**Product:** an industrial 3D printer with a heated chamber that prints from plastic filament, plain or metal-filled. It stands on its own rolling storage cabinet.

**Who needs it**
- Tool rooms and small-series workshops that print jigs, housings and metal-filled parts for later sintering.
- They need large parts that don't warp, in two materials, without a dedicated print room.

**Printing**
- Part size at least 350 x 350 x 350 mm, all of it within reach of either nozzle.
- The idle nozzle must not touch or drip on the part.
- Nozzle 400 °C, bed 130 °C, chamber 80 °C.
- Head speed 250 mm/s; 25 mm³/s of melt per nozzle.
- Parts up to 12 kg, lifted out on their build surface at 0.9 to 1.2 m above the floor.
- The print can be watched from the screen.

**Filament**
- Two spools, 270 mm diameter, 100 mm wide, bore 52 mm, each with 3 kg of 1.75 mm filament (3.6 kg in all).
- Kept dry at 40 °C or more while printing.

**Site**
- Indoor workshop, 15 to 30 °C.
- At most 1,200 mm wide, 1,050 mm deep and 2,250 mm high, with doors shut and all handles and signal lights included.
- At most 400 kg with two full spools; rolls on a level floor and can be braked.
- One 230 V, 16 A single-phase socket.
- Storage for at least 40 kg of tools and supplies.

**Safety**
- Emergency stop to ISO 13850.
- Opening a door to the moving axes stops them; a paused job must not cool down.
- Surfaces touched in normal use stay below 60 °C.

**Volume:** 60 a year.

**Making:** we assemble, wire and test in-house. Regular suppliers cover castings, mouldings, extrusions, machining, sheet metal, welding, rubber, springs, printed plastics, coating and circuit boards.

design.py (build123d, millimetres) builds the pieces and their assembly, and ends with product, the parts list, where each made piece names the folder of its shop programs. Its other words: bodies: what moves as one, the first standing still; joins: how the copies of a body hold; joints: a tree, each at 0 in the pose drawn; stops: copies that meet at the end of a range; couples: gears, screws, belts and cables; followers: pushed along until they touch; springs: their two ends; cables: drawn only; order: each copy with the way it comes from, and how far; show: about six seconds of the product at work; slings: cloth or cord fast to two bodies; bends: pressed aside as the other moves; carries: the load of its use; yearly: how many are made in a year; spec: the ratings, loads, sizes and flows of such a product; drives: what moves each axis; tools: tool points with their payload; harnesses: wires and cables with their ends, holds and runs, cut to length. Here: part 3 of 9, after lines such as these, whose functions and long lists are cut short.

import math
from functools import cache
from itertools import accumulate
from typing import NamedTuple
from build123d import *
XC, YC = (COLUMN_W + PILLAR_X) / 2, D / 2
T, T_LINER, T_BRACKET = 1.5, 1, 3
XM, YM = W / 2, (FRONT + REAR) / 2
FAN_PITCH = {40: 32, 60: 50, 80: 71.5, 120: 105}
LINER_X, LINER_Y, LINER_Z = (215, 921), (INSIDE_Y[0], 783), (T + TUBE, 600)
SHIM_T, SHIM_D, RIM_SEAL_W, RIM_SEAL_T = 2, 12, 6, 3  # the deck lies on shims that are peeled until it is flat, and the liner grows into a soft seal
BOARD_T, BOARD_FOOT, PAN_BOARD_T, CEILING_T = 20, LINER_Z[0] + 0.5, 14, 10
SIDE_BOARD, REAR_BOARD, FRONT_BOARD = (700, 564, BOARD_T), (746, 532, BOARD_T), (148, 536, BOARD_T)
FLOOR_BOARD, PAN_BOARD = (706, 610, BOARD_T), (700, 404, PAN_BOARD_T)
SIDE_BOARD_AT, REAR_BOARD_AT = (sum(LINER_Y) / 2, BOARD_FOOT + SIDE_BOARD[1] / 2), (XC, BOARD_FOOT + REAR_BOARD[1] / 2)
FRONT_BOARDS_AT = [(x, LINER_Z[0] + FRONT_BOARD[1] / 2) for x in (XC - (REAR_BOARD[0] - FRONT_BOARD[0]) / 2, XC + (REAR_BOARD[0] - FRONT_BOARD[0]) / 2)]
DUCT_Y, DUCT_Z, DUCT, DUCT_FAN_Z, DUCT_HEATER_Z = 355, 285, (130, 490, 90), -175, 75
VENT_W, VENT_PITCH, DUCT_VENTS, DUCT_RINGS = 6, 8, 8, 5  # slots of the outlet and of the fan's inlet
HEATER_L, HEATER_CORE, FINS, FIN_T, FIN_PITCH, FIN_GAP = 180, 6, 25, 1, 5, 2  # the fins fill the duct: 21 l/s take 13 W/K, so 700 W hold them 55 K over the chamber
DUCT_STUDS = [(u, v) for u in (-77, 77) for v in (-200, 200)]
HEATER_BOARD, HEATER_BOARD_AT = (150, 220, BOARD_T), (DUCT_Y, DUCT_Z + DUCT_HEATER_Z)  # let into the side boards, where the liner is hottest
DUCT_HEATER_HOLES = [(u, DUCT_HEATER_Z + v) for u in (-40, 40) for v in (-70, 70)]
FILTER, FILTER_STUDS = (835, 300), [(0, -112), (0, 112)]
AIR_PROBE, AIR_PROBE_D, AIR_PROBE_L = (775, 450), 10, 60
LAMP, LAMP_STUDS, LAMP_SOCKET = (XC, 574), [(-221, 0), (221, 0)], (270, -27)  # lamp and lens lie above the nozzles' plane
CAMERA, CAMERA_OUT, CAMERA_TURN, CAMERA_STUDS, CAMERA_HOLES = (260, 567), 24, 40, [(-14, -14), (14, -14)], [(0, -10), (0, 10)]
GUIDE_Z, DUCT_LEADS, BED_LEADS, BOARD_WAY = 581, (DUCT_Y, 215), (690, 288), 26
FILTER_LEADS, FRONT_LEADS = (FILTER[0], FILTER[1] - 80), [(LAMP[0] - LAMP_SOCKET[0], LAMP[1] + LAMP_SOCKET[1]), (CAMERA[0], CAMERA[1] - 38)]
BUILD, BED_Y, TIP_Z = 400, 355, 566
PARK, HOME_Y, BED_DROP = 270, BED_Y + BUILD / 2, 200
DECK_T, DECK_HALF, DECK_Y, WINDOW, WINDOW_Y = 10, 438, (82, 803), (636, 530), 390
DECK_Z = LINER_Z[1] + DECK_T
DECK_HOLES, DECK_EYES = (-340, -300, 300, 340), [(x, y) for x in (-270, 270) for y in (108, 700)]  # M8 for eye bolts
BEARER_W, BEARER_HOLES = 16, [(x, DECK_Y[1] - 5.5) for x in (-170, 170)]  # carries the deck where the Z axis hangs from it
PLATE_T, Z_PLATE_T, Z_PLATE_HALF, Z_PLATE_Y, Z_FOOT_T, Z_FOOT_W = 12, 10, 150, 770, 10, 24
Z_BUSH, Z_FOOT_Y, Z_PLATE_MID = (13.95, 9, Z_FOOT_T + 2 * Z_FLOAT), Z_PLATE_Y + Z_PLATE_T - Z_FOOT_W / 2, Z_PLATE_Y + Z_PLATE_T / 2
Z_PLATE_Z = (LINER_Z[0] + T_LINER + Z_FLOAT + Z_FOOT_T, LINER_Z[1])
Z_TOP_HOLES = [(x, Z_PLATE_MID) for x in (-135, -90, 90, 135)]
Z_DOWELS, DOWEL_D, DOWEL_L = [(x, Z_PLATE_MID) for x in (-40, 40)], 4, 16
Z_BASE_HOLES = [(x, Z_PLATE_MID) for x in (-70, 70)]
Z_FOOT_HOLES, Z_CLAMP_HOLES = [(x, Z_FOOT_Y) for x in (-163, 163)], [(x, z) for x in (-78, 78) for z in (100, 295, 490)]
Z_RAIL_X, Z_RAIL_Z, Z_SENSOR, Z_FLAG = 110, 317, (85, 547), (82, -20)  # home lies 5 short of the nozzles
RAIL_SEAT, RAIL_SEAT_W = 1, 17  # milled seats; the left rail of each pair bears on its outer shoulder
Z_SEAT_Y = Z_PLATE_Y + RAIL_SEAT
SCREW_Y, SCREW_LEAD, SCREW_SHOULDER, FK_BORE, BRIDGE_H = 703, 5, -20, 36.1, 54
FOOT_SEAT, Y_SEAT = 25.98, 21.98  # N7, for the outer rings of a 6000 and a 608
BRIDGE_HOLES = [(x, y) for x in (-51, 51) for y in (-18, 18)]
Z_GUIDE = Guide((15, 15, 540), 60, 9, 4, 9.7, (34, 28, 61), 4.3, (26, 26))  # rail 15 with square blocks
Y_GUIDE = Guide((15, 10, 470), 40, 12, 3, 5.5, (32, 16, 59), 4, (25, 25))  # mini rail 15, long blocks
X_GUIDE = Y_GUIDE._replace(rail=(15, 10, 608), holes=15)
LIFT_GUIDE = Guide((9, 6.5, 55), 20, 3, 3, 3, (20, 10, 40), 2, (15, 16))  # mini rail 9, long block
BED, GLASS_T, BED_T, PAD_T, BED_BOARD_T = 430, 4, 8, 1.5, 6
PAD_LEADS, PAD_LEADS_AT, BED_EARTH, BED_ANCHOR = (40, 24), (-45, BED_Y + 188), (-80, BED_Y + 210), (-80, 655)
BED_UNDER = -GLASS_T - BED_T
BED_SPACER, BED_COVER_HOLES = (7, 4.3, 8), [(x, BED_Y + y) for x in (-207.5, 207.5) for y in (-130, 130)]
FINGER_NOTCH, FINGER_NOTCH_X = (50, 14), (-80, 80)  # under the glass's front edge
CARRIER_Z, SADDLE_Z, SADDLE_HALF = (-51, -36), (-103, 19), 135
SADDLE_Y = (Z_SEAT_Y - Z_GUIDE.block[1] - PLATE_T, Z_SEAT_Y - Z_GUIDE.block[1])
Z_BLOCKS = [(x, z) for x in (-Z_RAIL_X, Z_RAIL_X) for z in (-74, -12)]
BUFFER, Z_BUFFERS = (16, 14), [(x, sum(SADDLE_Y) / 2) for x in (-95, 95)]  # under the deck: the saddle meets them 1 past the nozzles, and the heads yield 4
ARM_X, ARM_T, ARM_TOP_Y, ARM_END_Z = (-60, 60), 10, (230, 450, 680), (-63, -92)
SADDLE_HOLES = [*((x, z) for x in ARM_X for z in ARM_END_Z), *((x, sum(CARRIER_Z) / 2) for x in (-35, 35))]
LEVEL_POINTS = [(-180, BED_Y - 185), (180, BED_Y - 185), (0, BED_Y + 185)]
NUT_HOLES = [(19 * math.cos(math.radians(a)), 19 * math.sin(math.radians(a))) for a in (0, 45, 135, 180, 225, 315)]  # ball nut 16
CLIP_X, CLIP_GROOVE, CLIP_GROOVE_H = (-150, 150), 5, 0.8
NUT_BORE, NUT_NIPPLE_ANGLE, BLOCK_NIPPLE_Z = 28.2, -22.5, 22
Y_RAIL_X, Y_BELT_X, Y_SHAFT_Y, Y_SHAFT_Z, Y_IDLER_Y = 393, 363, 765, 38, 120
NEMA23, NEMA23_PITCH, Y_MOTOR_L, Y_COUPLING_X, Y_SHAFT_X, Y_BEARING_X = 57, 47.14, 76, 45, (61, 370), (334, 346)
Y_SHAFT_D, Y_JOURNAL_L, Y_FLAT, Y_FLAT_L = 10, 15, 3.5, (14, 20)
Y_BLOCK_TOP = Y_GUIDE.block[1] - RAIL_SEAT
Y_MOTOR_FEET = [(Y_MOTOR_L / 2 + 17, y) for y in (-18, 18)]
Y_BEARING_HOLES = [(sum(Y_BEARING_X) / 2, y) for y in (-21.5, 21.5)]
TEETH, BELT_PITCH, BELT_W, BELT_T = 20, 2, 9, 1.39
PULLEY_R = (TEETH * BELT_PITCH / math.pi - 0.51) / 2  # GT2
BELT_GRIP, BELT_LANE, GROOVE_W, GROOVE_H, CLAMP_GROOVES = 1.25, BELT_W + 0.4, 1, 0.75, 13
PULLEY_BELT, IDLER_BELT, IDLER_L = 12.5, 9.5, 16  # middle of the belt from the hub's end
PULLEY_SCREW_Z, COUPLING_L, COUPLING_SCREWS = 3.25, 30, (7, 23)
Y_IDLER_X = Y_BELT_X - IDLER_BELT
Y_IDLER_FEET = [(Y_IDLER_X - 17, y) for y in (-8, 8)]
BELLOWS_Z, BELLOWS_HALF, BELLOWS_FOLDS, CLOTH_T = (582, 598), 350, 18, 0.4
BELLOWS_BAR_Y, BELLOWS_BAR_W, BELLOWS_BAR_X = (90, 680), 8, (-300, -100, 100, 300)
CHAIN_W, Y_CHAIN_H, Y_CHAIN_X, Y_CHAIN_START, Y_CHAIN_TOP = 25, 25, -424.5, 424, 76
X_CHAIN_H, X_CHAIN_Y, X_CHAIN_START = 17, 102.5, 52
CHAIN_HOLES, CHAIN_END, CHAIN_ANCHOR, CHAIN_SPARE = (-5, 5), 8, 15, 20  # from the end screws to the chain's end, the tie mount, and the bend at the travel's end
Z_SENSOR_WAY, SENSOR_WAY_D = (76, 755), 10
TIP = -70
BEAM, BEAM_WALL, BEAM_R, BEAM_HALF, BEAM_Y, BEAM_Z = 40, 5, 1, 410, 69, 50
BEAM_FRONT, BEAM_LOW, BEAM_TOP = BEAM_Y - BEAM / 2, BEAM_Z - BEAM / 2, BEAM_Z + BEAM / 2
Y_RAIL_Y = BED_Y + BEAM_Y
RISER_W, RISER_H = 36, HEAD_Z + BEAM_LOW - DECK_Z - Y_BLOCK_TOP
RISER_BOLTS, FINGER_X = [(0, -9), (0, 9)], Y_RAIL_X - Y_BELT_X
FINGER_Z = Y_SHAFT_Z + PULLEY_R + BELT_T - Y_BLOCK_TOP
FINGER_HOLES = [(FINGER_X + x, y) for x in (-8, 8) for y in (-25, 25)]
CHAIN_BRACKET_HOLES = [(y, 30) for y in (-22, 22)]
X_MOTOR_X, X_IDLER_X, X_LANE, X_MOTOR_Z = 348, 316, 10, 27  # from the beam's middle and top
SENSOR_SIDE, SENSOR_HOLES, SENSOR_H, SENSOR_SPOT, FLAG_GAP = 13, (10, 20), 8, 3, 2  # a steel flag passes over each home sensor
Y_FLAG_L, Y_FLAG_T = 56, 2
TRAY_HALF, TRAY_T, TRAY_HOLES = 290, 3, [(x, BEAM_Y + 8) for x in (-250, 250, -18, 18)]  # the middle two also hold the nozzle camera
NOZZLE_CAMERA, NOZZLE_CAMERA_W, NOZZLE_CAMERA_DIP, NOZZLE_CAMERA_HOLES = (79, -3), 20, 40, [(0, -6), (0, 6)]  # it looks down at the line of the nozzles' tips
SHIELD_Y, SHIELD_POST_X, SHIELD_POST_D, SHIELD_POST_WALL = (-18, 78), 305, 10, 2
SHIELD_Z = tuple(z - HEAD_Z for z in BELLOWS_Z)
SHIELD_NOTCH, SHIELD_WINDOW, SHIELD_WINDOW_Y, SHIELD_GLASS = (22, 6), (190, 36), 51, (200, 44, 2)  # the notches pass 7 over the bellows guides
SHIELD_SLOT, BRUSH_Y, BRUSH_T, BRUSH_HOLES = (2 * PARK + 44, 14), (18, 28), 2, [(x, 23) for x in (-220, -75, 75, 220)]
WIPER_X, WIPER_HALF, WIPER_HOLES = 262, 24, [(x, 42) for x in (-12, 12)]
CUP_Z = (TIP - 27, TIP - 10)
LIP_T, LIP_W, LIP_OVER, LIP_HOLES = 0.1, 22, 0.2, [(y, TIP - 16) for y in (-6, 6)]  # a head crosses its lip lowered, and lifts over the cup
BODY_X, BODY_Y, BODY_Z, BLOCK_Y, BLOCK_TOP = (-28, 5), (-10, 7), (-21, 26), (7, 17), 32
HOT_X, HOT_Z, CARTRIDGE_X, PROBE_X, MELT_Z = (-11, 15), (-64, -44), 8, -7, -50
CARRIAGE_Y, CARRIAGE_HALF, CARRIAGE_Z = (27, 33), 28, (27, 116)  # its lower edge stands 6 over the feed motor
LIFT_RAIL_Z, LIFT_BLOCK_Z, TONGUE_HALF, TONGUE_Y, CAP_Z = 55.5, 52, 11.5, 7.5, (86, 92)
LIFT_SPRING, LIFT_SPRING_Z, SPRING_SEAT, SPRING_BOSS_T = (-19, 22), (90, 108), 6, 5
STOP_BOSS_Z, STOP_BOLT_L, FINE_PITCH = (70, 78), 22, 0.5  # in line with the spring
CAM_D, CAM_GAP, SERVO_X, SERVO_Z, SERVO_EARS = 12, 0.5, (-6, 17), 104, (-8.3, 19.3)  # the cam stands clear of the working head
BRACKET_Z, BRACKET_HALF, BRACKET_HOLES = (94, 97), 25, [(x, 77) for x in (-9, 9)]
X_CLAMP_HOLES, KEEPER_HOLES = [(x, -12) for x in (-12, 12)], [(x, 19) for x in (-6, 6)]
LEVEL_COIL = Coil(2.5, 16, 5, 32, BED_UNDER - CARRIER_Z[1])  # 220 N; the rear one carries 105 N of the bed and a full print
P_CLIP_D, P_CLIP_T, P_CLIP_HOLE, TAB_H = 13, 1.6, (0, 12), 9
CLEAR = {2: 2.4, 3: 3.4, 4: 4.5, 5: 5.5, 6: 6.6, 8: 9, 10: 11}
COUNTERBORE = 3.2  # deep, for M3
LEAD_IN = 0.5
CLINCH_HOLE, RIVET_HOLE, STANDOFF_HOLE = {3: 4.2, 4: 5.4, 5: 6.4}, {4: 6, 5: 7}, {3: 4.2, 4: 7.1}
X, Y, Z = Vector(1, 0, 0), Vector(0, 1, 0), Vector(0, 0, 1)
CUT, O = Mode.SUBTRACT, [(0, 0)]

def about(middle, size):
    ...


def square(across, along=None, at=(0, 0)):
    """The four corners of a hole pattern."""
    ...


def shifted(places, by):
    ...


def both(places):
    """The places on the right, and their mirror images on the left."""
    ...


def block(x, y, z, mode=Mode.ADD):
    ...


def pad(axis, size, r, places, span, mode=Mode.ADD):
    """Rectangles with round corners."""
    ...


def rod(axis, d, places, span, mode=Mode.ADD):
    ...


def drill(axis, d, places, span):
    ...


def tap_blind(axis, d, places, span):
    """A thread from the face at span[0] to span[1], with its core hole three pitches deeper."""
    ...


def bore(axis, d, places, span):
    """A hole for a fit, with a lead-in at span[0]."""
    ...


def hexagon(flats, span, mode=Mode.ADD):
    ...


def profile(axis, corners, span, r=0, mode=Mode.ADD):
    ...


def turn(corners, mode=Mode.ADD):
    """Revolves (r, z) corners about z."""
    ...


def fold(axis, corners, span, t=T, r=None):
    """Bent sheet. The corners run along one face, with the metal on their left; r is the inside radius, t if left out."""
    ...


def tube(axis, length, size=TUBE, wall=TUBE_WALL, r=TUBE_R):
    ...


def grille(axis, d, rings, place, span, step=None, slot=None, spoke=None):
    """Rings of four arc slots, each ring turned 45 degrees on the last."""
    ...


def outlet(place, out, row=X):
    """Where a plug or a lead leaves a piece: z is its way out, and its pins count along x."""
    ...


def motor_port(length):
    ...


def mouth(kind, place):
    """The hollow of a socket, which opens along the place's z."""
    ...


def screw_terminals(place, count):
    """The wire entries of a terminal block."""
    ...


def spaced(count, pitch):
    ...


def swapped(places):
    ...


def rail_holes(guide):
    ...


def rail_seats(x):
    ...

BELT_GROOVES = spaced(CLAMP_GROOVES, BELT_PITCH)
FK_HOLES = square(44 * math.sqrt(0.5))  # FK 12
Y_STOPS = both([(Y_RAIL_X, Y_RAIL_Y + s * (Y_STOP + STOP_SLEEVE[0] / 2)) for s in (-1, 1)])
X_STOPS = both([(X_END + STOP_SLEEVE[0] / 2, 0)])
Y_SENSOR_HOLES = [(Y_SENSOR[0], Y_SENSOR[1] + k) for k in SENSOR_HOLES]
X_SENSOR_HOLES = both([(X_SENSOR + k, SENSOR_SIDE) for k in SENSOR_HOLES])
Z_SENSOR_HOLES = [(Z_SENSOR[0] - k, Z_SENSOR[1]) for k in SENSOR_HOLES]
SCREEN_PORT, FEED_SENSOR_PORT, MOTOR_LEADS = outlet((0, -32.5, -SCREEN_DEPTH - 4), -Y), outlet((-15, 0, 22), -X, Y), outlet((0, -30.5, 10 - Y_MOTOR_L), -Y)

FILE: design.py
def make_rim_seal():
    inside = (LINER_X[1] - LINER_X[0]) / 2 - 2, LINER_Y[1] - 2
    with BuildPart() as seal:
        block(about(0, 2 * (inside[0] + RIM_SEAL_W)), (DECK_Y[0], inside[1] + RIM_SEAL_W), (-RIM_SEAL_T, 0))
        block(about(0, 2 * inside[0]), (BELLOWS_BAR_Y[0] - BELLOWS_BAR_W / 2, inside[1]), (-RIM_SEAL_T, 0), CUT)
    return seal.part


@cache
def make_bellows_guide():
    with BuildPart() as guide:
        fold("y", [(18, 0), (0, 0), (0, -16)], about(0, BELLOWS_BAR_Y[1] - BELLOWS_BAR_Y[0] - 20), T_LINER)
    return guide.part


def insulation(size, *ways, heater=None):
    """A board, with ways for leads at the places given, and a window behind a heater."""
    with BuildPart() as board:
        Box(*size, align=(Align.CENTER, Align.CENTER, Align.MIN))
        if ways:
            drill("z", BOARD_WAY, ways, (0, size[2]))
        if heater:
            pad("z", HEATER_BOARD[:2], 0, [heater], (0, size[2]), CUT)
    return board.part


def side_board(*ways):
    heater, *ways = shifted([HEATER_BOARD_AT, *ways], [-v for v in SIDE_BOARD_AT])
    return insulation(SIDE_BOARD, *ways, heater=heater)


def make_side_insulation():
    return side_board(DUCT_LEADS)


def make_left_insulation():
    return side_board(DUCT_LEADS, BED_LEADS)


def make_heater_insulation():
    return insulation(HEATER_BOARD)


def make_rear_insulation():
    return insulation(REAR_BOARD, *((XC - x, z - REAR_BOARD_AT[1]) for x, z in (FILTER_LEADS, AIR_PROBE)))


def make_front_insulation():
    return insulation(FRONT_BOARD)


def make_lamp_insulation():
    return insulation(FRONT_BOARD, *shifted(FRONT_LEADS, [-v for v in FRONT_BOARDS_AT[0]]))


def make_floor_insulation():
    return insulation(FLOOR_BOARD)


def make_pan_insulation():
    return insulation(PAN_BOARD)


def make_ceiling_insulation():
    with BuildPart() as board:
        block(about(0, 2 * BELLOWS_HALF), (BELLOWS_BAR_Y[1] + 5, SADDLE_Y[1]), (-CEILING_T, 0))
        pad("z", (40, 80), 10, [(0, SCREW_Y - 20)], (-CEILING_T, 0), CUT)
        drill("z", BUFFER[0] + 4, Z_BUFFERS, (-CEILING_T, 0))
    return board.part


@cache
def make_heater_duct():
    """The wall that it stands on is z = 0, and y points up."""
    w, h, deep, t = DUCT[0] / 2, DUCT[1] / 2, DUCT[2], T_LINER
    face, vents = (deep - t, deep), [h - 15 - VENT_PITCH * k for k in range(DUCT_VENTS)]
    with BuildPart() as duct:
        fold("y", [(w + 20, t), (w, t), (w, deep), (-w, deep), (-w, t), (-w - 20, t)], about(0, DUCT[1] - 4 * t), t)
        fold("x", [(h, 0), (h, deep), (-h, deep), (-h, 0)], about(0, DUCT[0] - 4 * t), t)
        grille("z", 118, DUCT_RINGS, (0, DUCT_FAN_Z), face, VENT_PITCH, VENT_W, 3)
        pad("z", (DUCT[0] - 20, VENT_W), 2, [(0, y) for y in vents], face, CUT)
        pad("x", (VENT_W, deep - 24), 2, [(y, deep / 2) for y in vents], about(0, DUCT[0]), CUT)
        drill("z", CLEAR[4], square(FAN_PITCH[120], at=(0, DUCT_FAN_Z)) + DUCT_HEATER_HOLES, face)
        drill("z", CLEAR[4], DUCT_STUDS, (0, t))
    return duct.part


HEATER_MID = (T_LINER - DUCT[2]) / 2
HEATER_PORT, FILTER_PORT, LAMP_PORT = outlet((0, -HEATER_L / 2 - 10, HEATER_MID), -Y), outlet((0, FILTER_LEADS[1] - FILTER[1], 0), -Z), outlet((*LAMP_SOCKET, 0), -Z)
CAMERA_PORT = outlet((0, 0, 0), -Z)


@cache
def make_chamber_heater():
    with BuildPart() as heater:
        block(about(0, (FINS - 1) * FIN_PITCH + FIN_T), about(0, HEATER_L), about(HEATER_MID, HEATER_CORE))
        pad("z", (FIN_T, HEATER_L), 0, [(x, 0) for x in spaced(FINS, FIN_PITCH)], (2 * HEATER_MID + FIN_GAP, -FIN_GAP))
        holes = shifted(DUCT_HEATER_HOLES, (0, -DUCT_HEATER_Z))
        rod("z", 8, holes, (HEATER_MID, 0))
        drill("z", 4, holes, (-10, 0))
        block(about(0, 28), (HEATER_PORT.position.Y, -HEATER_L / 2), about(HEATER_MID, 8))
        screw_terminals(HEATER_PORT, 5)
    return heater.part


def make_filter():
    with BuildPart() as unit:
        pad("z", (130, 240), 5, O, (0, 2))
        pad("z", (130, 200), 5, O, (2, 70))
        pad("z", (110, 5), 0, [(0, 10 * k) for k in range(-8, 9)], (66, 70), CUT)
        drill("z", CLEAR[4], FILTER_STUDS, (0, 2))
        mouth("JST XH 2", FILTER_PORT)
    return unit.part


def make_air_probe():
    with BuildPart() as probe:
        turn([(0, 0), (AIR_PROBE_D / 2, 0), (AIR_PROBE_D / 2, 12), (4, 12), (4, AIR_PROBE_L - 1), (3, AIR_PROBE_L), (0, AIR_PROBE_L)])
        hexagon(14, (-8, 0))
    return probe.part


def make_lamp():
    x, y = LAMP_SOCKET
    with BuildPart() as lamp:
        block((LAMP_STUDS[0][0] - 9, x), about(0, 10), (0, 2))
        pad("z", (420, 10), 2, O, (2, 12))
        block(about(x, 20), (y - 10, 5), (0, 12))
        drill("z", CLEAR[4], LAMP_STUDS, (0, 2))
        mouth("JST XH 2", LAMP_PORT)
    return lamp.part


def make_camera():
    """It stands on z = 0 and looks along x."""
    with BuildPart() as camera:
        pad("z", (26, 28), 3, O, (0, 13))
        rod("x", 10, [(0, 7.5)], (13, 18))
        drill("x", 7, [(0, 7.5)], (17, 18))
        drill("z", 3, CAMERA_HOLES, (0, 6))
        mouth("JST PH 4", CAMERA_PORT)
    return camera.part


def make_camera_bracket():
    with BuildPart() as bracket:  # turns the camera toward the middle of the bed
        fold("x", [(18, 0), (-CAMERA_OUT, 0), (-CAMERA_OUT, -22)], about(0, 44))
        drill("y", CLEAR[4], CAMERA_STUDS, (-CAMERA_OUT, T - CAMERA_OUT))
        drill("z", 12, O, (-T, 0))
        with Locations(Rot(0, 0, CAMERA_TURN)), Locations(*CAMERA_HOLES):
            Hole(CLEAR[3] / 2, T)
    return bracket.part


# ---- Guides, motors and drive parts
def rail_section(guide, play=0):
    half, high = guide.rail[0] / 2 + play, guide.rail[1] + play
    if guide is Z_GUIDE:
        side = [(half, 0), (half, 4), (half - 2.6, 6), (half - 2.6, 8.5), (half, 11), (half, high - 1.5), (half - 1.5, high)]
    else:
        track = guide.rail[1] * 0.7
        side = [(half, 0), (half, track - 1), (half - 0.9, track), (half, track + 1), (half, high)]
    return side + [(-y, z) for y, z in side[::-1]]


@cache
def make_rail(guide):
    holes = [(x, 0) for x in rail_holes(guide)]
    with BuildPart() as rail:
        profile("x", rail_section(guide), about(0, guide.rail[2]))
        drill("z", guide.screw + 0.5, holes, (0, guide.rail[1]))
        drill("z", 1.5 * guide.screw + 1.5, holes, (guide.under_head, guide.rail[1]))
    return rail.part


NIPPLE_THREADS = [(s * Z_GUIDE.block[2] / 2, s * (Z_GUIDE.block[2] / 2 - 6)) for s in (-1, 1)]


def block_holes(guide):
    return square(guide.pattern[1], guide.pattern[0])


def block_thread(guide):
    return guide.block[1], guide.block[1] - {Z_GUIDE: 5, LIFT_GUIDE: 3.3}.get(guide, 4)


@cache
def make_guide_block(guide):
    width, height, length = guide.block
    with BuildPart() as slider:
        block(about(0, 0.72 * length), about(0, width), (guide.clear, height))
        block(about(0, length), about(0, width - 1), (guide.clear, height - 0.5))
        profile("x", rail_section(guide, 0.05), about(0, length), mode=CUT)
        drill("z", guide.screw, block_holes(guide), block_thread(guide))
        if guide is Z_GUIDE:
            for span in NIPPLE_THREADS:
                drill("x", 4, [(0, BLOCK_NIPPLE_Z)], span)
    return slider.part


@cache
def make_grease_nipple(d):
    with BuildPart() as nipple:
        turn([(0, -4), (d / 2, -4), (d / 2, 2), (0.3 * d, 2), (0.3 * d, 3), (d / 2, 4), (0.3 * d, 6), (0, 6)])
        hexagon(d + 1, (0, 2))
    return nipple.part


@cache
def make_nema17(length):
    with BuildPart() as motor:
        block(about(0, 42), about(0, 42), (-length, 0))
        chamfer(motor.edges().filter_by(Axis.Z), 4)
        rod("z", 22, O, (0, 2))
        block((21, 26), about(0, 16), (1 - length, 10 - length))
        mouth("JST PH 6", motor_port(length))
        drill("z", 5.1, O, (-10, 2))
        drill("z", 3, square(31), (-5.5, 0))
    return motor.part


@cache
def make_nema23(brake):
    with BuildPart() as motor:
        pad("z", (NEMA23, NEMA23), 4, O, (-Y_MOTOR_L, 0))
        pad("z", (20, 20), 5, square(NEMA23), (-Y_MOTOR_L, -5), CUT)
        rod("z", 38.1, O, (0, 1.6))
        with Locations(MOTOR_LEADS):
            Box(12, 8, 2, align=(Align.CENTER, Align.CENTER, Align.MAX))
        if brake:
            rod("z", 52, O, (-Y_MOTOR_L - 38, -Y_MOTOR_L))
        drill("z", 8.1, O, (-Y_MOTOR_L, 1.6))
        drill("z", 5.2, square(NEMA23_PITCH), (-5, 0))
    return motor.part


@cache
def make_shaft(d, span, flats):
    """Flats 0.5 deep face +x."""
    with BuildPart() as shaft:
        rod("z", d, O, span)
        chamfer(shaft.edges().filter_by(GeomType.CIRCLE), 0.3)
        for flat in flats:
            block((d / 2 - 0.5, d), about(0, d), flat, CUT)
    return shaft.part


def toothed(span):
    rod("z", 2 * PULLEY_R, O, span)
    drill("z", 1.1, [(p.position.X, p.position.Y) for p in PolarLocations(PULLEY_R - 0.2, TEETH).local_locations], span)


@cache
def make_pulley(bore):
    teeth = about(PULLEY_BELT, BELT_W + 1)
    with BuildPart() as pulley:
        toothed(teeth)
        rod("z", 16, O, (0, teeth[0]))
        rod("z", 16, O, (teeth[1], teeth[1] + 1))
        drill("z", bore, O, (0, teeth[1] + 1))
        drill("x", 3, [(0, PULLEY_SCREW_Z)], (0, 8))
    return pulley.part


@cache
def make_idler():
    teeth = about(IDLER_BELT, BELT_W + 1)
    with BuildPart() as idler:
        toothed(teeth)
        for z in (teeth[0] - 1, teeth[1]):
            rod("z", 18, O, (z, z + 1))
        drill("z", 8.1, O, (0, IDLER_L))
    return idler.part


@cache
def make_sleeve(outer, bore, length):
    with BuildPart() as sleeve:
        rod("z", outer, O, (0, length))
        drill("z", bore, O, (0, length))
    return sleeve.part


def coil_spring(coil):
    return make_sleeve(coil.outer, coil.outer - 2 * coil.wire, coil.fitted_length)


@cache
def make_belt(centres):
    with BuildPart() as belt:  # teeth left off
        with BuildSketch():
            SlotCenterToCenter(centres, 2 * (PULLEY_R + BELT_T))
            SlotCenterToCenter(centres, 2 * PULLEY_R, mode=CUT)
        extrude(amount=BELT_W / 2, both=True)
    return belt.part


@cache
def make_coupling(first, second):
    with BuildPart() as coupling:
        rod("z", 25, O, (0, COUPLING_L))
        for z in (13, 16):
            turn([(10, z), (12.5, z), (12.5, z + 1), (10, z + 1)], CUT)
        drill("z", first, O, (0, COUPLING_L / 2))
        drill("z", second, O, (COUPLING_L / 2, COUPLING_L))
        drill("x", 4, [(0, z) for z in COUPLING_SCREWS], (0, 13))
    return coupling.part


@cache
def make_buffer():
    r, high = BUFFER[0] / 2, BUFFER[1]
    with BuildPart() as buffer:
        turn([(0, -8), (2, -8), (2, 0), (r, 0), (r, high - 1), (r - 1, high), (0, high)])
    return buffer.part


SENSOR_PORT = outlet((28, 0, 4), X, Y)


@cache
def make_flat_sensor(width=10, socket="JST PH 3"):
    """It looks up from its top, SENSOR_SPOT from its tip at x = 0."""
    with BuildPart() as sensor:
        block((0, SENSOR_PORT.position.X), about(0, width), (0, SENSOR_H))
        drill("z", 3.2, [(k, 0) for k in SENSOR_HOLES], (0, SENSOR_H))
        mouth(socket, SENSOR_PORT)
    return sensor.part


@cache
def make_chain(lower, upper, height, rise):
    """The bend lies toward -x; the runs end CHAIN_END past their screws, and the upper one's underside is at z = rise."""
    r, wall = (rise + height) / 2, 1.5
    with BuildPart() as chain:
        for inset, mode in ((0, Mode.ADD), (wall, CUT)):
            with BuildSketch(Plane.XZ):
                with Locations((0, r)):
                    Circle(r - inset)
                    Circle(r - height + inset, mode=CUT)
                    Rectangle(2 * r, 2 * r, align=(Align.MIN, Align.CENTER), mode=CUT)
                for z, run in ((0, lower), (rise, upper)):
                    with Locations((0, z + inset)):
                        Rectangle(run + CHAIN_END, height - 2 * inset, align=Align.MIN)
            extrude(amount=CHAIN_W / 2 - inset, both=True, mode=mode)
        for z, run in ((0, lower), (rise, upper)):
            pad("z", (10, CHAIN_W - 2 * wall - 2), 0, [(x, 0) for x in range(round(run), 4, -20)], (z + height - wall, z + height), CUT)
            drill("z", CLEAR[3], [(run, y) for y in CHAIN_HOLES], (z, z + wall))
    return chain.part


# ---- Z axis and bed
def make_z_foot():
    with BuildPart() as foot:
        pad("z", (360, Z_FOOT_W), 4, [(0, Z_FOOT_Y)], (0, Z_FOOT_T))
        pad("z", (60, 90), 10, [(0, SCREW_Y + 22)], (0, Z_FOOT_T))
        fillet([e for e in foot.edges().filter_by(Axis.Z) if abs(e.center().X) < 31 and e.center().Y > Z_PLATE_Y - 20], 8)
        drill("z", 20, [(0, SCREW_Y)], (0, Z_FOOT_T))
        bore("z", FOOT_SEAT, [(0, SCREW_Y)], (Z_FOOT_T, Z_FOOT_T - 8))  # housing seat 6000
        drill("z", DOWEL_D, Z_DOWELS, (0, Z_FOOT_T))
        pad("z", (17, round(Z_BUSH[0])), 6, Z_FOOT_HOLES, (0, Z_FOOT_T), CUT)
        drill("z", CLEAR[5], Z_BASE_HOLES, (0, Z_FOOT_T))
        drill("z", 9, Z_BASE_HOLES, (0, 5.5))
    return foot.part


def make_z_bush():
    return make_sleeve(*Z_BUSH)


Z_RAIL_SCREWS = both([(Z_RAIL_X, Z_RAIL_Z + z) for z in rail_holes(Z_GUIDE)])


def make_z_plate():
    face = (Z_PLATE_Y, Z_PLATE_Y + Z_PLATE_T)
    with BuildPart() as plate:  # steel, so that it grows with its rails and the ball screw
        block(about(0, 2 * Z_PLATE_HALF), face, Z_PLATE_Z)
        pad("y", (120, 190), 15, [(0, z) for z in (180, 410)], face, CUT)
        for x in rail_seats(Z_RAIL_X):
            block(about(x, RAIL_SEAT_W), (Z_PLATE_Y, Z_SEAT_Y), Z_PLATE_Z, CUT)
        drill("y", 4, Z_RAIL_SCREWS, face)  # rail bed 15
        drill("y", CLEAR[6], Z_CLAMP_HOLES, face)  # they hold it on the mill
        drill("y", 3, Z_SENSOR_HOLES, face)
        tap_blind("z", 5, Z_TOP_HOLES, (Z_PLATE_Z[1], Z_PLATE_Z[1] - 12))
        tap_blind("z", 5, Z_BASE_HOLES, (Z_PLATE_Z[0], Z_PLATE_Z[0] + 13))
        for z, s in zip(Z_PLATE_Z, (1, -1)):
            drill("z", DOWEL_D, Z_DOWELS, (z, z + s * (DOWEL_L / 2 + 1)))
    return plate.part


SADDLE_BLOCK_HOLES = [p for place in Z_BLOCKS for p in shifted(block_holes(Z_GUIDE), place)]


def make_saddle():
    with BuildPart() as saddle:  # steel like the Z plate, so that its blocks part as their rails do
        pad("y", (2 * SADDLE_HALF, SADDLE_Z[1] - SADDLE_Z[0]), 6, [(0, sum(SADDLE_Z) / 2)], SADDLE_Y)
        drill("y", CLEAR[4], SADDLE_BLOCK_HOLES, SADDLE_Y)  # square block 15
        drill("y", CLEAR[5], SADDLE_HOLES, SADDLE_Y)
        drill("y", 8, [Z_FLAG], SADDLE_Y)
    return saddle.part


@cache
def make_bed_arm():
    back, top = SADDLE_Y[0], CARRIER_Z[0]
    with BuildPart() as arm:
        profile("x", [(back, top), (200, top), (200, top - 18), (back - 40, SADDLE_Z[0]), (back, SADDLE_Z[0])], about(0, ARM_T))
        tap_blind("z", 5, [(0, y) for y in ARM_TOP_Y], (top, top - 12))
        tap_blind("y", 5, [(0, z) for z in ARM_END_Z], (back, back - 15))
    return arm.part


def make_bed_carrier():
    side = [(200, 150), (200, 195), (90, 420), (90, SADDLE_Y[0])]
    with BuildPart() as carrier:
        profile("z", side + [(-x, y) for x, y in side[::-1]], CARRIER_Z, r=8)
        pad("z", (90, 300), 20, [(0, BED_Y)], CARRIER_Z, CUT)
        bore("z", NUT_BORE, [(0, SCREW_Y)], CARRIER_Z)  # nut housing 16
        drill("z", 5, shifted(NUT_HOLES, (0, SCREW_Y)), CARRIER_Z)
        drill("z", 5, shifted([BED_ANCHOR], P_CLIP_HOLE), CARRIER_Z)
        drill("z", CLEAR[5], [(x, y) for x in ARM_X for y in ARM_TOP_Y], CARRIER_Z)
        drill("z", CLEAR[6], LEVEL_POINTS, CARRIER_Z)  # room for the hot bed to grow
        tap_blind("y", 5, SADDLE_HOLES[-2:], (SADDLE_Y[0], SADDLE_Y[0] - 15))
    return carrier.part


def make_bed_plate():
    with BuildPart() as bed:
        pad("z", (BED, BED), 6, [(0, BED_Y)], (BED_UNDER, -GLASS_T))
        with Locations(*((x, y, -GLASS_T) for x, y in LEVEL_POINTS)):
            CounterSinkHole(2.5, 5.6, counter_sink_angle=90)
        drill("z", 4, [BED_EARTH, *BED_COVER_HOLES], (BED_UNDER, -GLASS_T))
        pad("z", (FINGER_NOTCH[0], 2 * FINGER_NOTCH[1]), 8, [(x, BED_Y - BED / 2) for x in FINGER_NOTCH_X], (BED_UNDER, -GLASS_T), CUT)
        pad("z", (30, 4), 1.9, [(x, y) for x in CLIP_X for y in about(BED_Y, BED - 2 * CLIP_GROOVE)], (BED_UNDER, BED_UNDER + CLIP_GROOVE_H), CUT)
    return bed.part


def make_bed_heater():
    with BuildPart() as heater:
        pad("z", (BUILD, BUILD), 6, [(0, BED_Y)], (BED_UNDER - PAD_T, BED_UNDER))
        pad("z", PAD_LEADS, 4, [PAD_LEADS_AT], (BED_UNDER - 6, BED_UNDER - PAD_T))  # leads and thermal fuse
        drill("z", LEVEL_COIL.outer + 2, LEVEL_POINTS, (BED_UNDER - PAD_T, BED_UNDER))
    return heater.part


def make_bed_insulation():
    span = (BED_UNDER - PAD_T - BED_BOARD_T, BED_UNDER - PAD_T)
    with BuildPart() as board:
        pad("z", (BUILD, BUILD), 6, [(0, BED_Y)], span)
        pad("z", (PAD_LEADS[0] + 4, 2 * PAD_LEADS[1] + 4), 5, shifted([PAD_LEADS_AT], (0, PAD_LEADS[1] / 2)), span, CUT)
        drill("z", LEVEL_COIL.outer + 4, LEVEL_POINTS, span)
    return board.part

def make_bed_cover():
    span = (-T_LINER, 0)
    with BuildPart() as cover:  # keeps fingers from the heating pad, and is earthed through its screws
        pad("z", (BED, BUILD), 6, [(0, BED_Y)], span)
        drill("z", LEVEL_COIL.outer + 4, LEVEL_POINTS, span)
        drill("z", CLEAR[4], BED_COVER_HOLES, span)
    return cover.part


def make_build_glass():
    with BuildPart() as glass:
        pad("z", (BED, BED), 6, O, (-GLASS_T, 0))
    return glass.part


@cache
def make_glass_clip():
    low = BED_UNDER - 0.5
    with BuildPart() as clip:  # its upper leg presses on the glass, and its bead catches under the bed
        fold("x", [(8, 0.3), (-1.2, 0.5), (-1.2, low), (CLIP_GROOVE - 1.8, low), (CLIP_GROOVE, low + 0.6), (CLIP_GROOVE + 3, low - 1)], about(0, 20), 0.5)
    return clip.part


def make_level_spring():
    return coil_spring(LEVEL_COIL)


SCREW_FOOT = Z_PLATE_Z[0] - 8 - DECK_Z
CIRCLIP, CIRCLIP_GROOVE = (13.2, 9.6, 1), (SCREW_FOOT - 1.6, SCREW_FOOT - 0.5)  # DIN 471, shaft 10
NUT_NIPPLE = Rot(0, 0, NUT_NIPPLE_ANGLE) * Pos(23.3, 0, -5) * Rot(0, 90, 0)


def make_ball_screw():
    top, foot, neck, (low, high), tip = SCREW_SHOULDER, 9.99 / 2, CIRCLIP[1] / 2, CIRCLIP_GROOVE, SCREW_FOOT - 3  # its foot floats in the bearing
    with BuildPart() as screw:  # screw end 12; the ball track is left off
        turn([(0, tip), (foot, tip), (foot, low), (neck, low), (neck, high), (foot, high), (foot, SCREW_FOOT + 10), (8, SCREW_FOOT + 10), (8, top), (6, top), (6, top + 36),
              (5, top + 36), (5, top + 51), (0, top + 51)])
        block((4.5, 6), (-5, 5), (top + 38, top + 51), CUT)
    return screw.part


def make_circlip():
    outer, bore, thick = CIRCLIP
    with BuildPart() as clip:  # its lugs are left off
        rod("z", outer, O, (0, thick))
        drill("z", bore, O, (0, thick))
        block(about(0, 2), (0, outer), (0, thick), CUT)
    return clip.part


def make_ball_nut():
    with BuildPart() as nut:  # ball nut 16
        rod("z", 48, O, (-10, 0))
        block((-24, 24), (-20, 20), (-10, 0), Mode.INTERSECT)
        rod("z", 28, O, (0, 32))
        drill("z", 16.1, O, (-10, 32))
        drill("z", CLEAR[5], NUT_HOLES, (-10, 0))
        with Locations(NUT_NIPPLE):
            Cylinder(3, 12, mode=CUT)
            Box(10, 10, 1, align=(Align.CENTER, Align.CENTER, Align.MIN), mode=CUT)
    return nut.part


def make_screw_bearing():
    with BuildPart() as housing:  # FK 12
        pad("z", (44, 44), 6, O, (0, 10))
        rod("z", 36, O, (-17, 0))
        drill("z", 19.1, O, (-17, 10))
        drill("z", 24, O, (7.9, 10))
        drill("z", CLEAR[4], FK_HOLES, (0, 10))
    return housing.part


def make_z_motor_bridge():
    t = T_BRACKET
    with BuildPart() as bridge:  # NEMA 23 mount
        fold("y", [(60, t), (38, t), (38, BRIDGE_H), (-38, BRIDGE_H), (-38, t), (-60, t)], about(0, 58), t)
        drill("z", 38.3, O, (BRIDGE_H - t, BRIDGE_H))
        drill("z", CLEAR[5], square(NEMA23_PITCH), (BRIDGE_H - t, BRIDGE_H))
        drill("z", CLEAR[5], BRIDGE_HOLES, (0, t))
    return bridge.part


# ---- Deck and Y drive
DECK_SCREWS = both([(Y_RAIL_X, YM + y) for y in DECK_HOLES]) + BEARER_HOLES
Y_RAIL_SCREWS = both([(Y_RAIL_X, Y_RAIL_Y + y) for y in rail_holes(Y_GUIDE)])
BELLOWS_BAR_HOLES = [(x, y) for y in BELLOWS_BAR_Y for x in BELLOWS_BAR_X]
Y_CHAIN_SCREWS = [(Y_CHAIN_X + x, Y_CHAIN_START) for x in CHAIN_HOLES]
DECK_ANCHOR = (Y_CHAIN_X, Y_CHAIN_START + CHAIN_ANCHOR)


def make_deck():
    through = (-DECK_T, 0)
    with BuildPart() as deck:
        pad("z", (2 * DECK_HALF, DECK_Y[1] - DECK_Y[0]), 6, [(0, sum(DECK_Y) / 2)], through)
        pad("z", WINDOW, 12, [(0, WINDOW_Y)], through, CUT)
        drill("z", SENSOR_WAY_D, [Z_SENSOR_WAY], through)
        pad("z", (RAIL_SEAT_W, Y_GUIDE.rail[2] + 30), 6, [(x, Y_RAIL_Y) for x in rail_seats(Y_RAIL_X)], (-RAIL_SEAT, 0), CUT)
        bore("z", FK_BORE, [(0, SCREW_Y)], through[::-1])  # FK 12 mount
        drill("z", DOWEL_D, Z_DOWELS, through)
        drill("z", CLEAR[5], DECK_SCREWS + Z_TOP_HOLES, through)
        drill("z", CLEAR[4], BELLOWS_BAR_HOLES, through)
        drill("z", 5, shifted(BRIDGE_HOLES, (0, SCREW_Y)) + shifted(Y_MOTOR_FEET, (0, Y_SHAFT_Y)) + Y_STOPS, through)
        drill("z", 8, DECK_EYES, through)
        drill("z", 4, shifted(FK_HOLES, (0, SCREW_Y)) + both(shifted(Y_BEARING_HOLES, (0, Y_SHAFT_Y)) + shifted(Y_IDLER_FEET, (0, Y_IDLER_Y))) + Z_BUFFERS, through)
        drill("z", 3, Y_RAIL_SCREWS + Y_SENSOR_HOLES + Y_CHAIN_SCREWS + [DECK_ANCHOR], through)
    return deck.part


def make_y_motor_bracket():
    face, t = Y_MOTOR_L / 2, T_BRACKET
    with BuildPart() as bracket:  # NEMA 23 mount
        fold("y", [(face, Y_SHAFT_Z + 31), (face, 0), (face + 26, 0)], about(0, 62), t)
        drill("x", 38.3, [(0, Y_SHAFT_Z)], (face, face + t))
        drill("x", CLEAR[5], square(NEMA23_PITCH, at=(0, Y_SHAFT_Z)), (face, face + t))
        drill("z", CLEAR[5], Y_MOTOR_FEET, (0, t))
    return bracket.part


def make_y_shaft():
    (start, end), r, slip, tight, c = Y_SHAFT_X, Y_SHAFT_D / 2, 7.98 / 2, 8.005 / 2, LEAD_IN
    seat = (Y_BEARING_X[1] - 7, Y_BEARING_X[1] + 1)  # shaft seat 608
    with BuildPart() as shaft:
        turn([(0, start), (slip - c, start), (slip, start + c), (slip, start + Y_JOURNAL_L), (r, start + Y_JOURNAL_L), (r, seat[0]), (tight, seat[0]), (tight, seat[1]),
              (slip, seat[1] + 1), (slip, end - c), (slip - c, end), (0, end)])
        for flat in ((start, start + Y_FLAT_L[0]), (end - Y_FLAT_L[1], end)):
            block((Y_FLAT, r), (-r, r), flat, CUT)
    return shaft.part


@cache
def make_y_bearing_block():
    with BuildPart() as housing:
        block(Y_BEARING_X, about(0, 54), (0, 8))
        block(Y_BEARING_X, about(0, 28), (8, Y_SHAFT_Z))
        fillet([e for e in housing.edges().filter_by(Axis.X) if abs(e.center().Y) < 15 and e.center().Z < 9], 3.5)
        rod("x", 28, [(0, Y_SHAFT_Z)], Y_BEARING_X)
        drill("x", 18, [(0, Y_SHAFT_Z)], Y_BEARING_X)
        bore("x", Y_SEAT, [(0, Y_SHAFT_Z)], (Y_BEARING_X[1], Y_BEARING_X[1] - 7))  # housing seat 608
        drill("z", CLEAR[4], Y_BEARING_HOLES, (0, 8))
    return housing.part


@cache
def make_y_idler_bracket():
    t = T_BRACKET
    with BuildPart() as bracket:
        fold("y", [(Y_IDLER_X - 25, 0), (Y_IDLER_X, 0), (Y_IDLER_X, Y_SHAFT_Z + 10)], about(0, 34), t)
        drill("x", CLINCH_HOLE[5], [(0, Y_SHAFT_Z)], (Y_IDLER_X - t, Y_IDLER_X))
        pad("z", (CLEAR[4], 9), 2.2, Y_IDLER_FEET, (0, t), CUT)  # slots to tension the belt
    return bracket.part


@cache
def make_bellows_bar():
    high = LINER_Z[1] - BELLOWS_Z[0]
    with BuildPart() as bar:
        block(about(0, 2 * BELLOWS_HALF), about(0, BELLOWS_BAR_W), (-high, 0))
        drill("z", 4, [(x, 0) for x in BELLOWS_BAR_X], (-high, 0))
    return bar.part


FRONT_BELLOWS = (BELLOWS_BAR_Y[0] + BELLOWS_BAR_W / 2, HOME_Y + SHIELD_Y[0])
REAR_BELLOWS = (HOME_Y + SHIELD_Y[1], BELLOWS_BAR_Y[1] - BELLOWS_BAR_W / 2)


def make_bellows(span):
    high, step = BELLOWS_Z[1] - BELLOWS_Z[0], (span[1] - span[0] - 1) / (2 * BELLOWS_FOLDS)
    cloth = CLOTH_T * math.hypot(step, high) / step
    pleats = [(span[0] + 0.5 + step * k, (high - cloth) * (k % 2)) for k in range(2 * BELLOWS_FOLDS + 1)]
    with BuildPart() as bellows:
        profile("x", pleats + [(y, z + cloth) for y, z in pleats[::-1]], about(0, 2 * BELLOWS_HALF))
        for y in (span[0], span[1] - 1):
            block(about(0, 2 * BELLOWS_HALF), (y, y + 1), (0, high))
    return bellows.part


# ---- Gantry
@cache
def make_riser():
    """Stands on a Y block; its finger points to +x and grips the belt."""
    length = Y_GUIDE.block[2]
    with BuildPart() as riser:
        block(about(0, RISER_W), about(0, length), (0, RISER_H))
        block((0, FINGER_X + 12), about(0, length), (FINGER_Z, RISER_H))
        drill("z", CLEAR[3], block_holes(Y_GUIDE), (0, RISER_H))
        drill("z", 6, block_holes(Y_GUIDE), (12.5, RISER_H))
        drill("z", CLEAR[3], FINGER_HOLES, (FINGER_Z, RISER_H))
        tap_blind("z", 5, RISER_BOLTS, (RISER_H, RISER_H - 14))
        tap_blind("x", 4, CHAIN_BRACKET_HOLES, (-RISER_W / 2, 8 - RISER_W / 2))
    return riser.part


@cache
def make_y_belt_clamp():
    with BuildPart() as clamp:
        block(about(FINGER_X, 23), about(0, Y_GUIDE.block[2]), (-6, 0))
        block(about(FINGER_X, BELT_LANE), about(0, Y_GUIDE.block[2]), (-BELT_GRIP, 0), CUT)
        pad("z", (23, GROOVE_W), 0, [(FINGER_X, y) for y in BELT_GROOVES], (-BELT_GRIP - GROOVE_H, 0), CUT)
        drill("z", 3, FINGER_HOLES, (-6, 0))
    return clamp.part


def make_y_chain_bracket():
    face, top = -RISER_W / 2, Y_CHAIN_TOP - Y_BLOCK_TOP
    with BuildPart() as bracket:
        fold("y", [(face, 20), (face, top), (face - 26, top)], about(0, 60), T_BRACKET)
        pad("x", (24, 24), 3, [(-CHAIN_SPARE - 12, top)], (face - 26, face), CUT)  # room for the chain's bend
        drill("x", CLEAR[4], CHAIN_BRACKET_HOLES, (face - T_BRACKET, face))
        drill("z", 3, shifted(Y_CHAIN_SCREWS + [DECK_ANCHOR], (Y_RAIL_X, -Y_CHAIN_START)), (top - T_BRACKET, top))
    return bracket.part


def make_y_flag():
    face, low = -RISER_W / 2, SENSOR_H + FLAG_GAP - Y_BLOCK_TOP
    with BuildPart() as flag:
        fold("y", [(face - 20, low), (face, low), (face, CHAIN_BRACKET_HOLES[0][1] + 7)], about(0, Y_FLAG_L), Y_FLAG_T)
        drill("x", CLEAR[4], CHAIN_BRACKET_HOLES, (face - Y_FLAG_T, face))
    return flag.part


BEAM_BOLTS = shifted(RISER_BOLTS, (-Y_RAIL_X, 0))


def make_beam():
    front, top, under = (-BEAM / 2, 0), (0, BEAM / 2), (-BEAM / 2, 0)
    with BuildPart() as beam:
        tube("x", 2 * BEAM_HALF, BEAM, BEAM_WALL, BEAM_R)
        drill("y", 3, [(x, 0) for x in rail_holes(X_GUIDE)] + X_SENSOR_HOLES, front)
        drill("y", 5, X_STOPS, front)
        drill("z", CLEAR[5], both(BEAM_BOLTS), about(0, BEAM))
        drill("z", 5, [(X_IDLER_X, -X_LANE), (-X_IDLER_X, X_LANE)], top)
        drill("z", 5, shifted(SHIELD_POSTS, (0, -BEAM_Y)), under)
        drill("z", 4, shifted(TRAY_HOLES, (0, -BEAM_Y)), under)
    return beam.part


@cache
def make_beam_plug():
    inside = BEAM - 2 * BEAM_WALL
    with BuildPart() as plug:  # the screws that hold the beam's end clamp through it
        pad("z", (2 * (BEAM_HALF - Y_RAIL_X), inside - 0.4), 2, O, about(0, inside - 0.1))
        drill("z", CLEAR[5], RISER_BOLTS, about(0, inside))
    return plug.part


@cache
def make_x_motor_bracket():
    """Drawn at the left end of the beam."""
    t, web, motor = T_BRACKET, -X_MOTOR_X - 28, (-X_MOTOR_X, -X_LANE)
    with BuildPart() as bracket:  # NEMA 17 mount
        fold("y", [(-BEAM_HALF, 0), (web, 0), (web, X_MOTOR_Z - t), (21 - X_MOTOR_X, X_MOTOR_Z - t)], (-X_LANE - 22, BEAM / 2), t)
        drill("z", 22.3, [motor], (X_MOTOR_Z - t, X_MOTOR_Z))
        drill("z", CLEAR[3], square(31, at=motor), (X_MOTOR_Z - t, X_MOTOR_Z))
        pad("z", (10, CLEAR[5]), 2.7, BEAM_BOLTS, (0, t), CUT)  # slots to tension the belt
    return bracket.part


X_CHAIN_SCREWS = both([(X_CHAIN_START, X_CHAIN_Y + y) for y in CHAIN_HOLES])
TRAY_ANCHORS = both([(X_CHAIN_START - CHAIN_ANCHOR, X_CHAIN_Y)])


def make_chain_tray():
    low, back = BEAM_LOW - TRAY_T, X_CHAIN_Y + CHAIN_W / 2
    with BuildPart() as tray:  # it stays clear of the Z motor with the gantry on its stops
        pad("z", (2 * TRAY_HALF, back - BEAM_Y), 3, [(0, (back + BEAM_Y) / 2)], (low, BEAM_LOW))
        drill("z", CLEAR[4], TRAY_HOLES, (low, BEAM_LOW))
        drill("z", 3, X_CHAIN_SCREWS + TRAY_ANCHORS, (low, BEAM_LOW))
        pad("z", (58, 18), 5, [(0, X_CHAIN_Y - 1)], (low, BEAM_LOW), CUT)  # cables to the X chains
    return tray.part


SHIELD_POSTS = both([(SHIELD_POST_X, BEAM_Y - 2)])
WIPER_SCREWS = both(shifted(WIPER_HOLES, (WIPER_X, 0)))


def make_heat_shield():
    (front, back), (low, top) = SHIELD_Y, SHIELD_Z
    with BuildPart() as shield:
        fold("x", [(back, low), (back, top), (front, top), (front, low)], about(0, 2 * BELLOWS_HALF))
        pad("y", tuple(2 * v for v in SHIELD_NOTCH), 2, both([(BELLOWS_HALF, low)]), SHIELD_Y, CUT)
        pad("z", SHIELD_SLOT, 5, O, (top - T, top), CUT)
        pad("z", SHIELD_WINDOW, 4, [(0, SHIELD_WINDOW_Y)], (top - T, top), CUT)
        drill("z", CLEAR[5], SHIELD_POSTS, (top - T, top))
        drill("z", CLINCH_HOLE[3], WIPER_SCREWS + BRUSH_HOLES, (top - T, top))
    return shield.part


def make_shield_glass():
    with BuildPart() as glass:
        pad("z", SHIELD_GLASS[:2], 2, [(0, SHIELD_WINDOW_Y)], (0, SHIELD_GLASS[2]))
    return glass.part


NOZZLE_CAMERA_SEAT = Pos(0, *NOZZLE_CAMERA) * Rot(90 + NOZZLE_CAMERA_DIP, 0, 0)
NOZZLE_CAMERA_PORT = outlet((-NOZZLE_CAMERA_W / 2, 0, 6), -X, Y)


def make_nozzle_camera():
    """It stands on z = 0 and looks along z."""
    with BuildPart() as camera:
        pad("z", (NOZZLE_CAMERA_W, NOZZLE_CAMERA_W), 2, O, (0, 12))
        rod("z", 10, O, (12, 17))
        drill("z", 3, NOZZLE_CAMERA_HOLES, (0, 6))
        mouth("JST PH 4", NOZZLE_CAMERA_PORT)
    return camera.part


def make_nozzle_camera_bracket():
    (y, z), top, leg, half = NOZZLE_CAMERA, BEAM_LOW - TRAY_T, BEAM_Y - 1, TRAY_HOLES[-1][0] + 6
    slope = [(u, z + (y - u) / math.tan(math.radians(NOZZLE_CAMERA_DIP))) for u in (leg, y + 7)]
    with BuildPart() as bracket:
        fold("x", [(leg + 19, top), (leg, top), *slope], about(0, 2 * half))
        for s in (-1, 1):  # way for the key to its own screws
            block((s * (NOZZLE_CAMERA_W / 2 + 1), s * half), (leg, leg + 25), (slope[1][1], slope[0][1] + 4), CUT)
        drill("z", CLEAR[4], TRAY_HOLES[2:], (top - T, top))
        with Locations(NOZZLE_CAMERA_SEAT), Locations(*NOZZLE_CAMERA_HOLES):
            Hole(CLEAR[3] / 2, T)
    return bracket.part


def make_slot_brush():
    """Its bristles close the shield's slot; they are drawn parted round the parked hot ends."""
    length, tip = about(0, SHIELD_SLOT[0] + 6), -SHIELD_SLOT[1] / 2 - 1
    with BuildPart() as brush:
        block(length, BRUSH_Y, (0, BRUSH_T))
        block(length, (tip, BRUSH_Y[0]), (0.2, 1))
        for x in (-PARK, PARK):
            block((x + PROBE_X - 3, x + CARTRIDGE_X + 3), (tip, 5), (0, BRUSH_T), CUT)
        drill("z", CLEAR[3], BRUSH_HOLES, (0, BRUSH_T))
    return brush.part


def make_shield_post():
    return make_sleeve(SHIELD_POST_D, SHIELD_POST_D - 2 * SHIELD_POST_WALL, BEAM_LOW - SHIELD_Z[1])


@cache
def make_waste_cup():
    top, t = SHIELD_Z[1] - T, T_LINER
    with BuildPart() as cup:
        fold("x", [(50, top), (30, top), (30, CUP_Z[0] + t), (-14, CUP_Z[0] + t), (-14, CUP_Z[1])], about(0, 2 * WIPER_HALF - 4 * t), t)
        fold("y", [(-WIPER_HALF, CUP_Z[1]), (-WIPER_HALF, CUP_Z[0]), (WIPER_HALF, CUP_Z[0]), (WIPER_HALF, CUP_Z[1])], (-13, 29), t)
        drill("z", CLEAR[3], WIPER_HOLES, (top - t, top))
        pad("x", (CLEAR[3], 6), 1.65, LIP_HOLES, about(0, 2 * WIPER_HALF), CUT)  # slots to set the lip to the nozzle
    return cup.part


@cache
def make_wiper_lip():
    with BuildPart() as lip:
        block((0, LIP_T), about(0, LIP_W), (CUP_Z[0] + 5, TIP + LIP_OVER))
        drill("x", CLEAR[3], LIP_HOLES, (0, LIP_T))
    return lip.part


@cache
def make_lip_keeper():
    with BuildPart() as keeper:
        pad("x", (LIP_W, 12), 1, [(0, LIP_HOLES[0][1])], (LIP_T, LIP_T + T_LINER))
        drill("x", CLEAR[3], LIP_HOLES, (LIP_T, LIP_T + T_LINER))
    return keeper.part


# ---- Carriage and head lift
X_BLOCK_SCREWS = shifted(block_holes(X_GUIDE), (0, BEAM_Z))
LIFT_RAIL_SCREWS = [(0, LIFT_RAIL_Z + z) for z in rail_holes(LIFT_GUIDE)]
LIFT_BLOCK_SCREWS = shifted(swapped(block_holes(LIFT_GUIDE)), (0, LIFT_BLOCK_Z))
SERVO_SCREWS, SERVO_PORT = [(x, SERVO_Z) for x in SERVO_EARS], outlet((sum(SERVO_X) / 2, 0, -16), -Z)


@cache
def make_carriage():
    front, boss = CARRIAGE_Y[0], (BLOCK_Y[1] + 0.5, CARRIAGE_Y[0])
    with BuildPart() as carriage:
        pad("y", (2 * CARRIAGE_HALF, CARRIAGE_Z[1] - CARRIAGE_Z[0]), 3, [(0, sum(CARRIAGE_Z) / 2)], CARRIAGE_Y)
        for span, d in ((STOP_BOSS_Z, 5), ((LIFT_SPRING_Z[1], LIFT_SPRING_Z[1] + SPRING_BOSS_T), 3)):
            block(about(LIFT_SPRING[0], 10), boss, span)
            drill("z", d, [LIFT_SPRING], span)
        drill("y", CLEAR[3], X_BLOCK_SCREWS + BRACKET_HOLES, CARRIAGE_Y)
        drill("y", 6, X_BLOCK_SCREWS + BRACKET_HOLES, (front, front + COUNTERBORE))
        drill("y", 3, LIFT_RAIL_SCREWS, CARRIAGE_Y)
        drill("y", 2, SERVO_SCREWS, CARRIAGE_Y)
        pad("y", (SERVO_X[1] - SERVO_X[0] + 0.8, 13), 2, [(sum(SERVO_X) / 2, SERVO_Z)], CARRIAGE_Y, CUT)
    return carriage.part


@cache
def make_carriage_bracket():
    back = CARRIAGE_Y[1]
    with BuildPart() as bracket:
        fold("x", [(X_CHAIN_Y + CHAIN_W / 2, BRACKET_Z[1]), (back, BRACKET_Z[1]), (back, 69)], about(0, 2 * BRACKET_HALF), T_BRACKET)
        drill("y", CLEAR[3], BRACKET_HOLES, (back, back + T_BRACKET))
        drill("z", CLEAR[3], [(x, BEAM_Y + s * y) for x, y in X_CLAMP_HOLES for s in (-1, 1)], BRACKET_Z)
        drill("z", 3, [(0, X_CHAIN_Y), *both([(CHAIN_ANCHOR, X_CHAIN_Y + y) for y in CHAIN_HOLES])], BRACKET_Z)
        pad("z", (20, 2 * CHAIN_W + 6), 3, both([(CHAIN_SPARE + 9.8, X_CHAIN_Y + CHAIN_W / 2)]), BRACKET_Z, CUT)  # room for the chain's bend
    return bracket.part
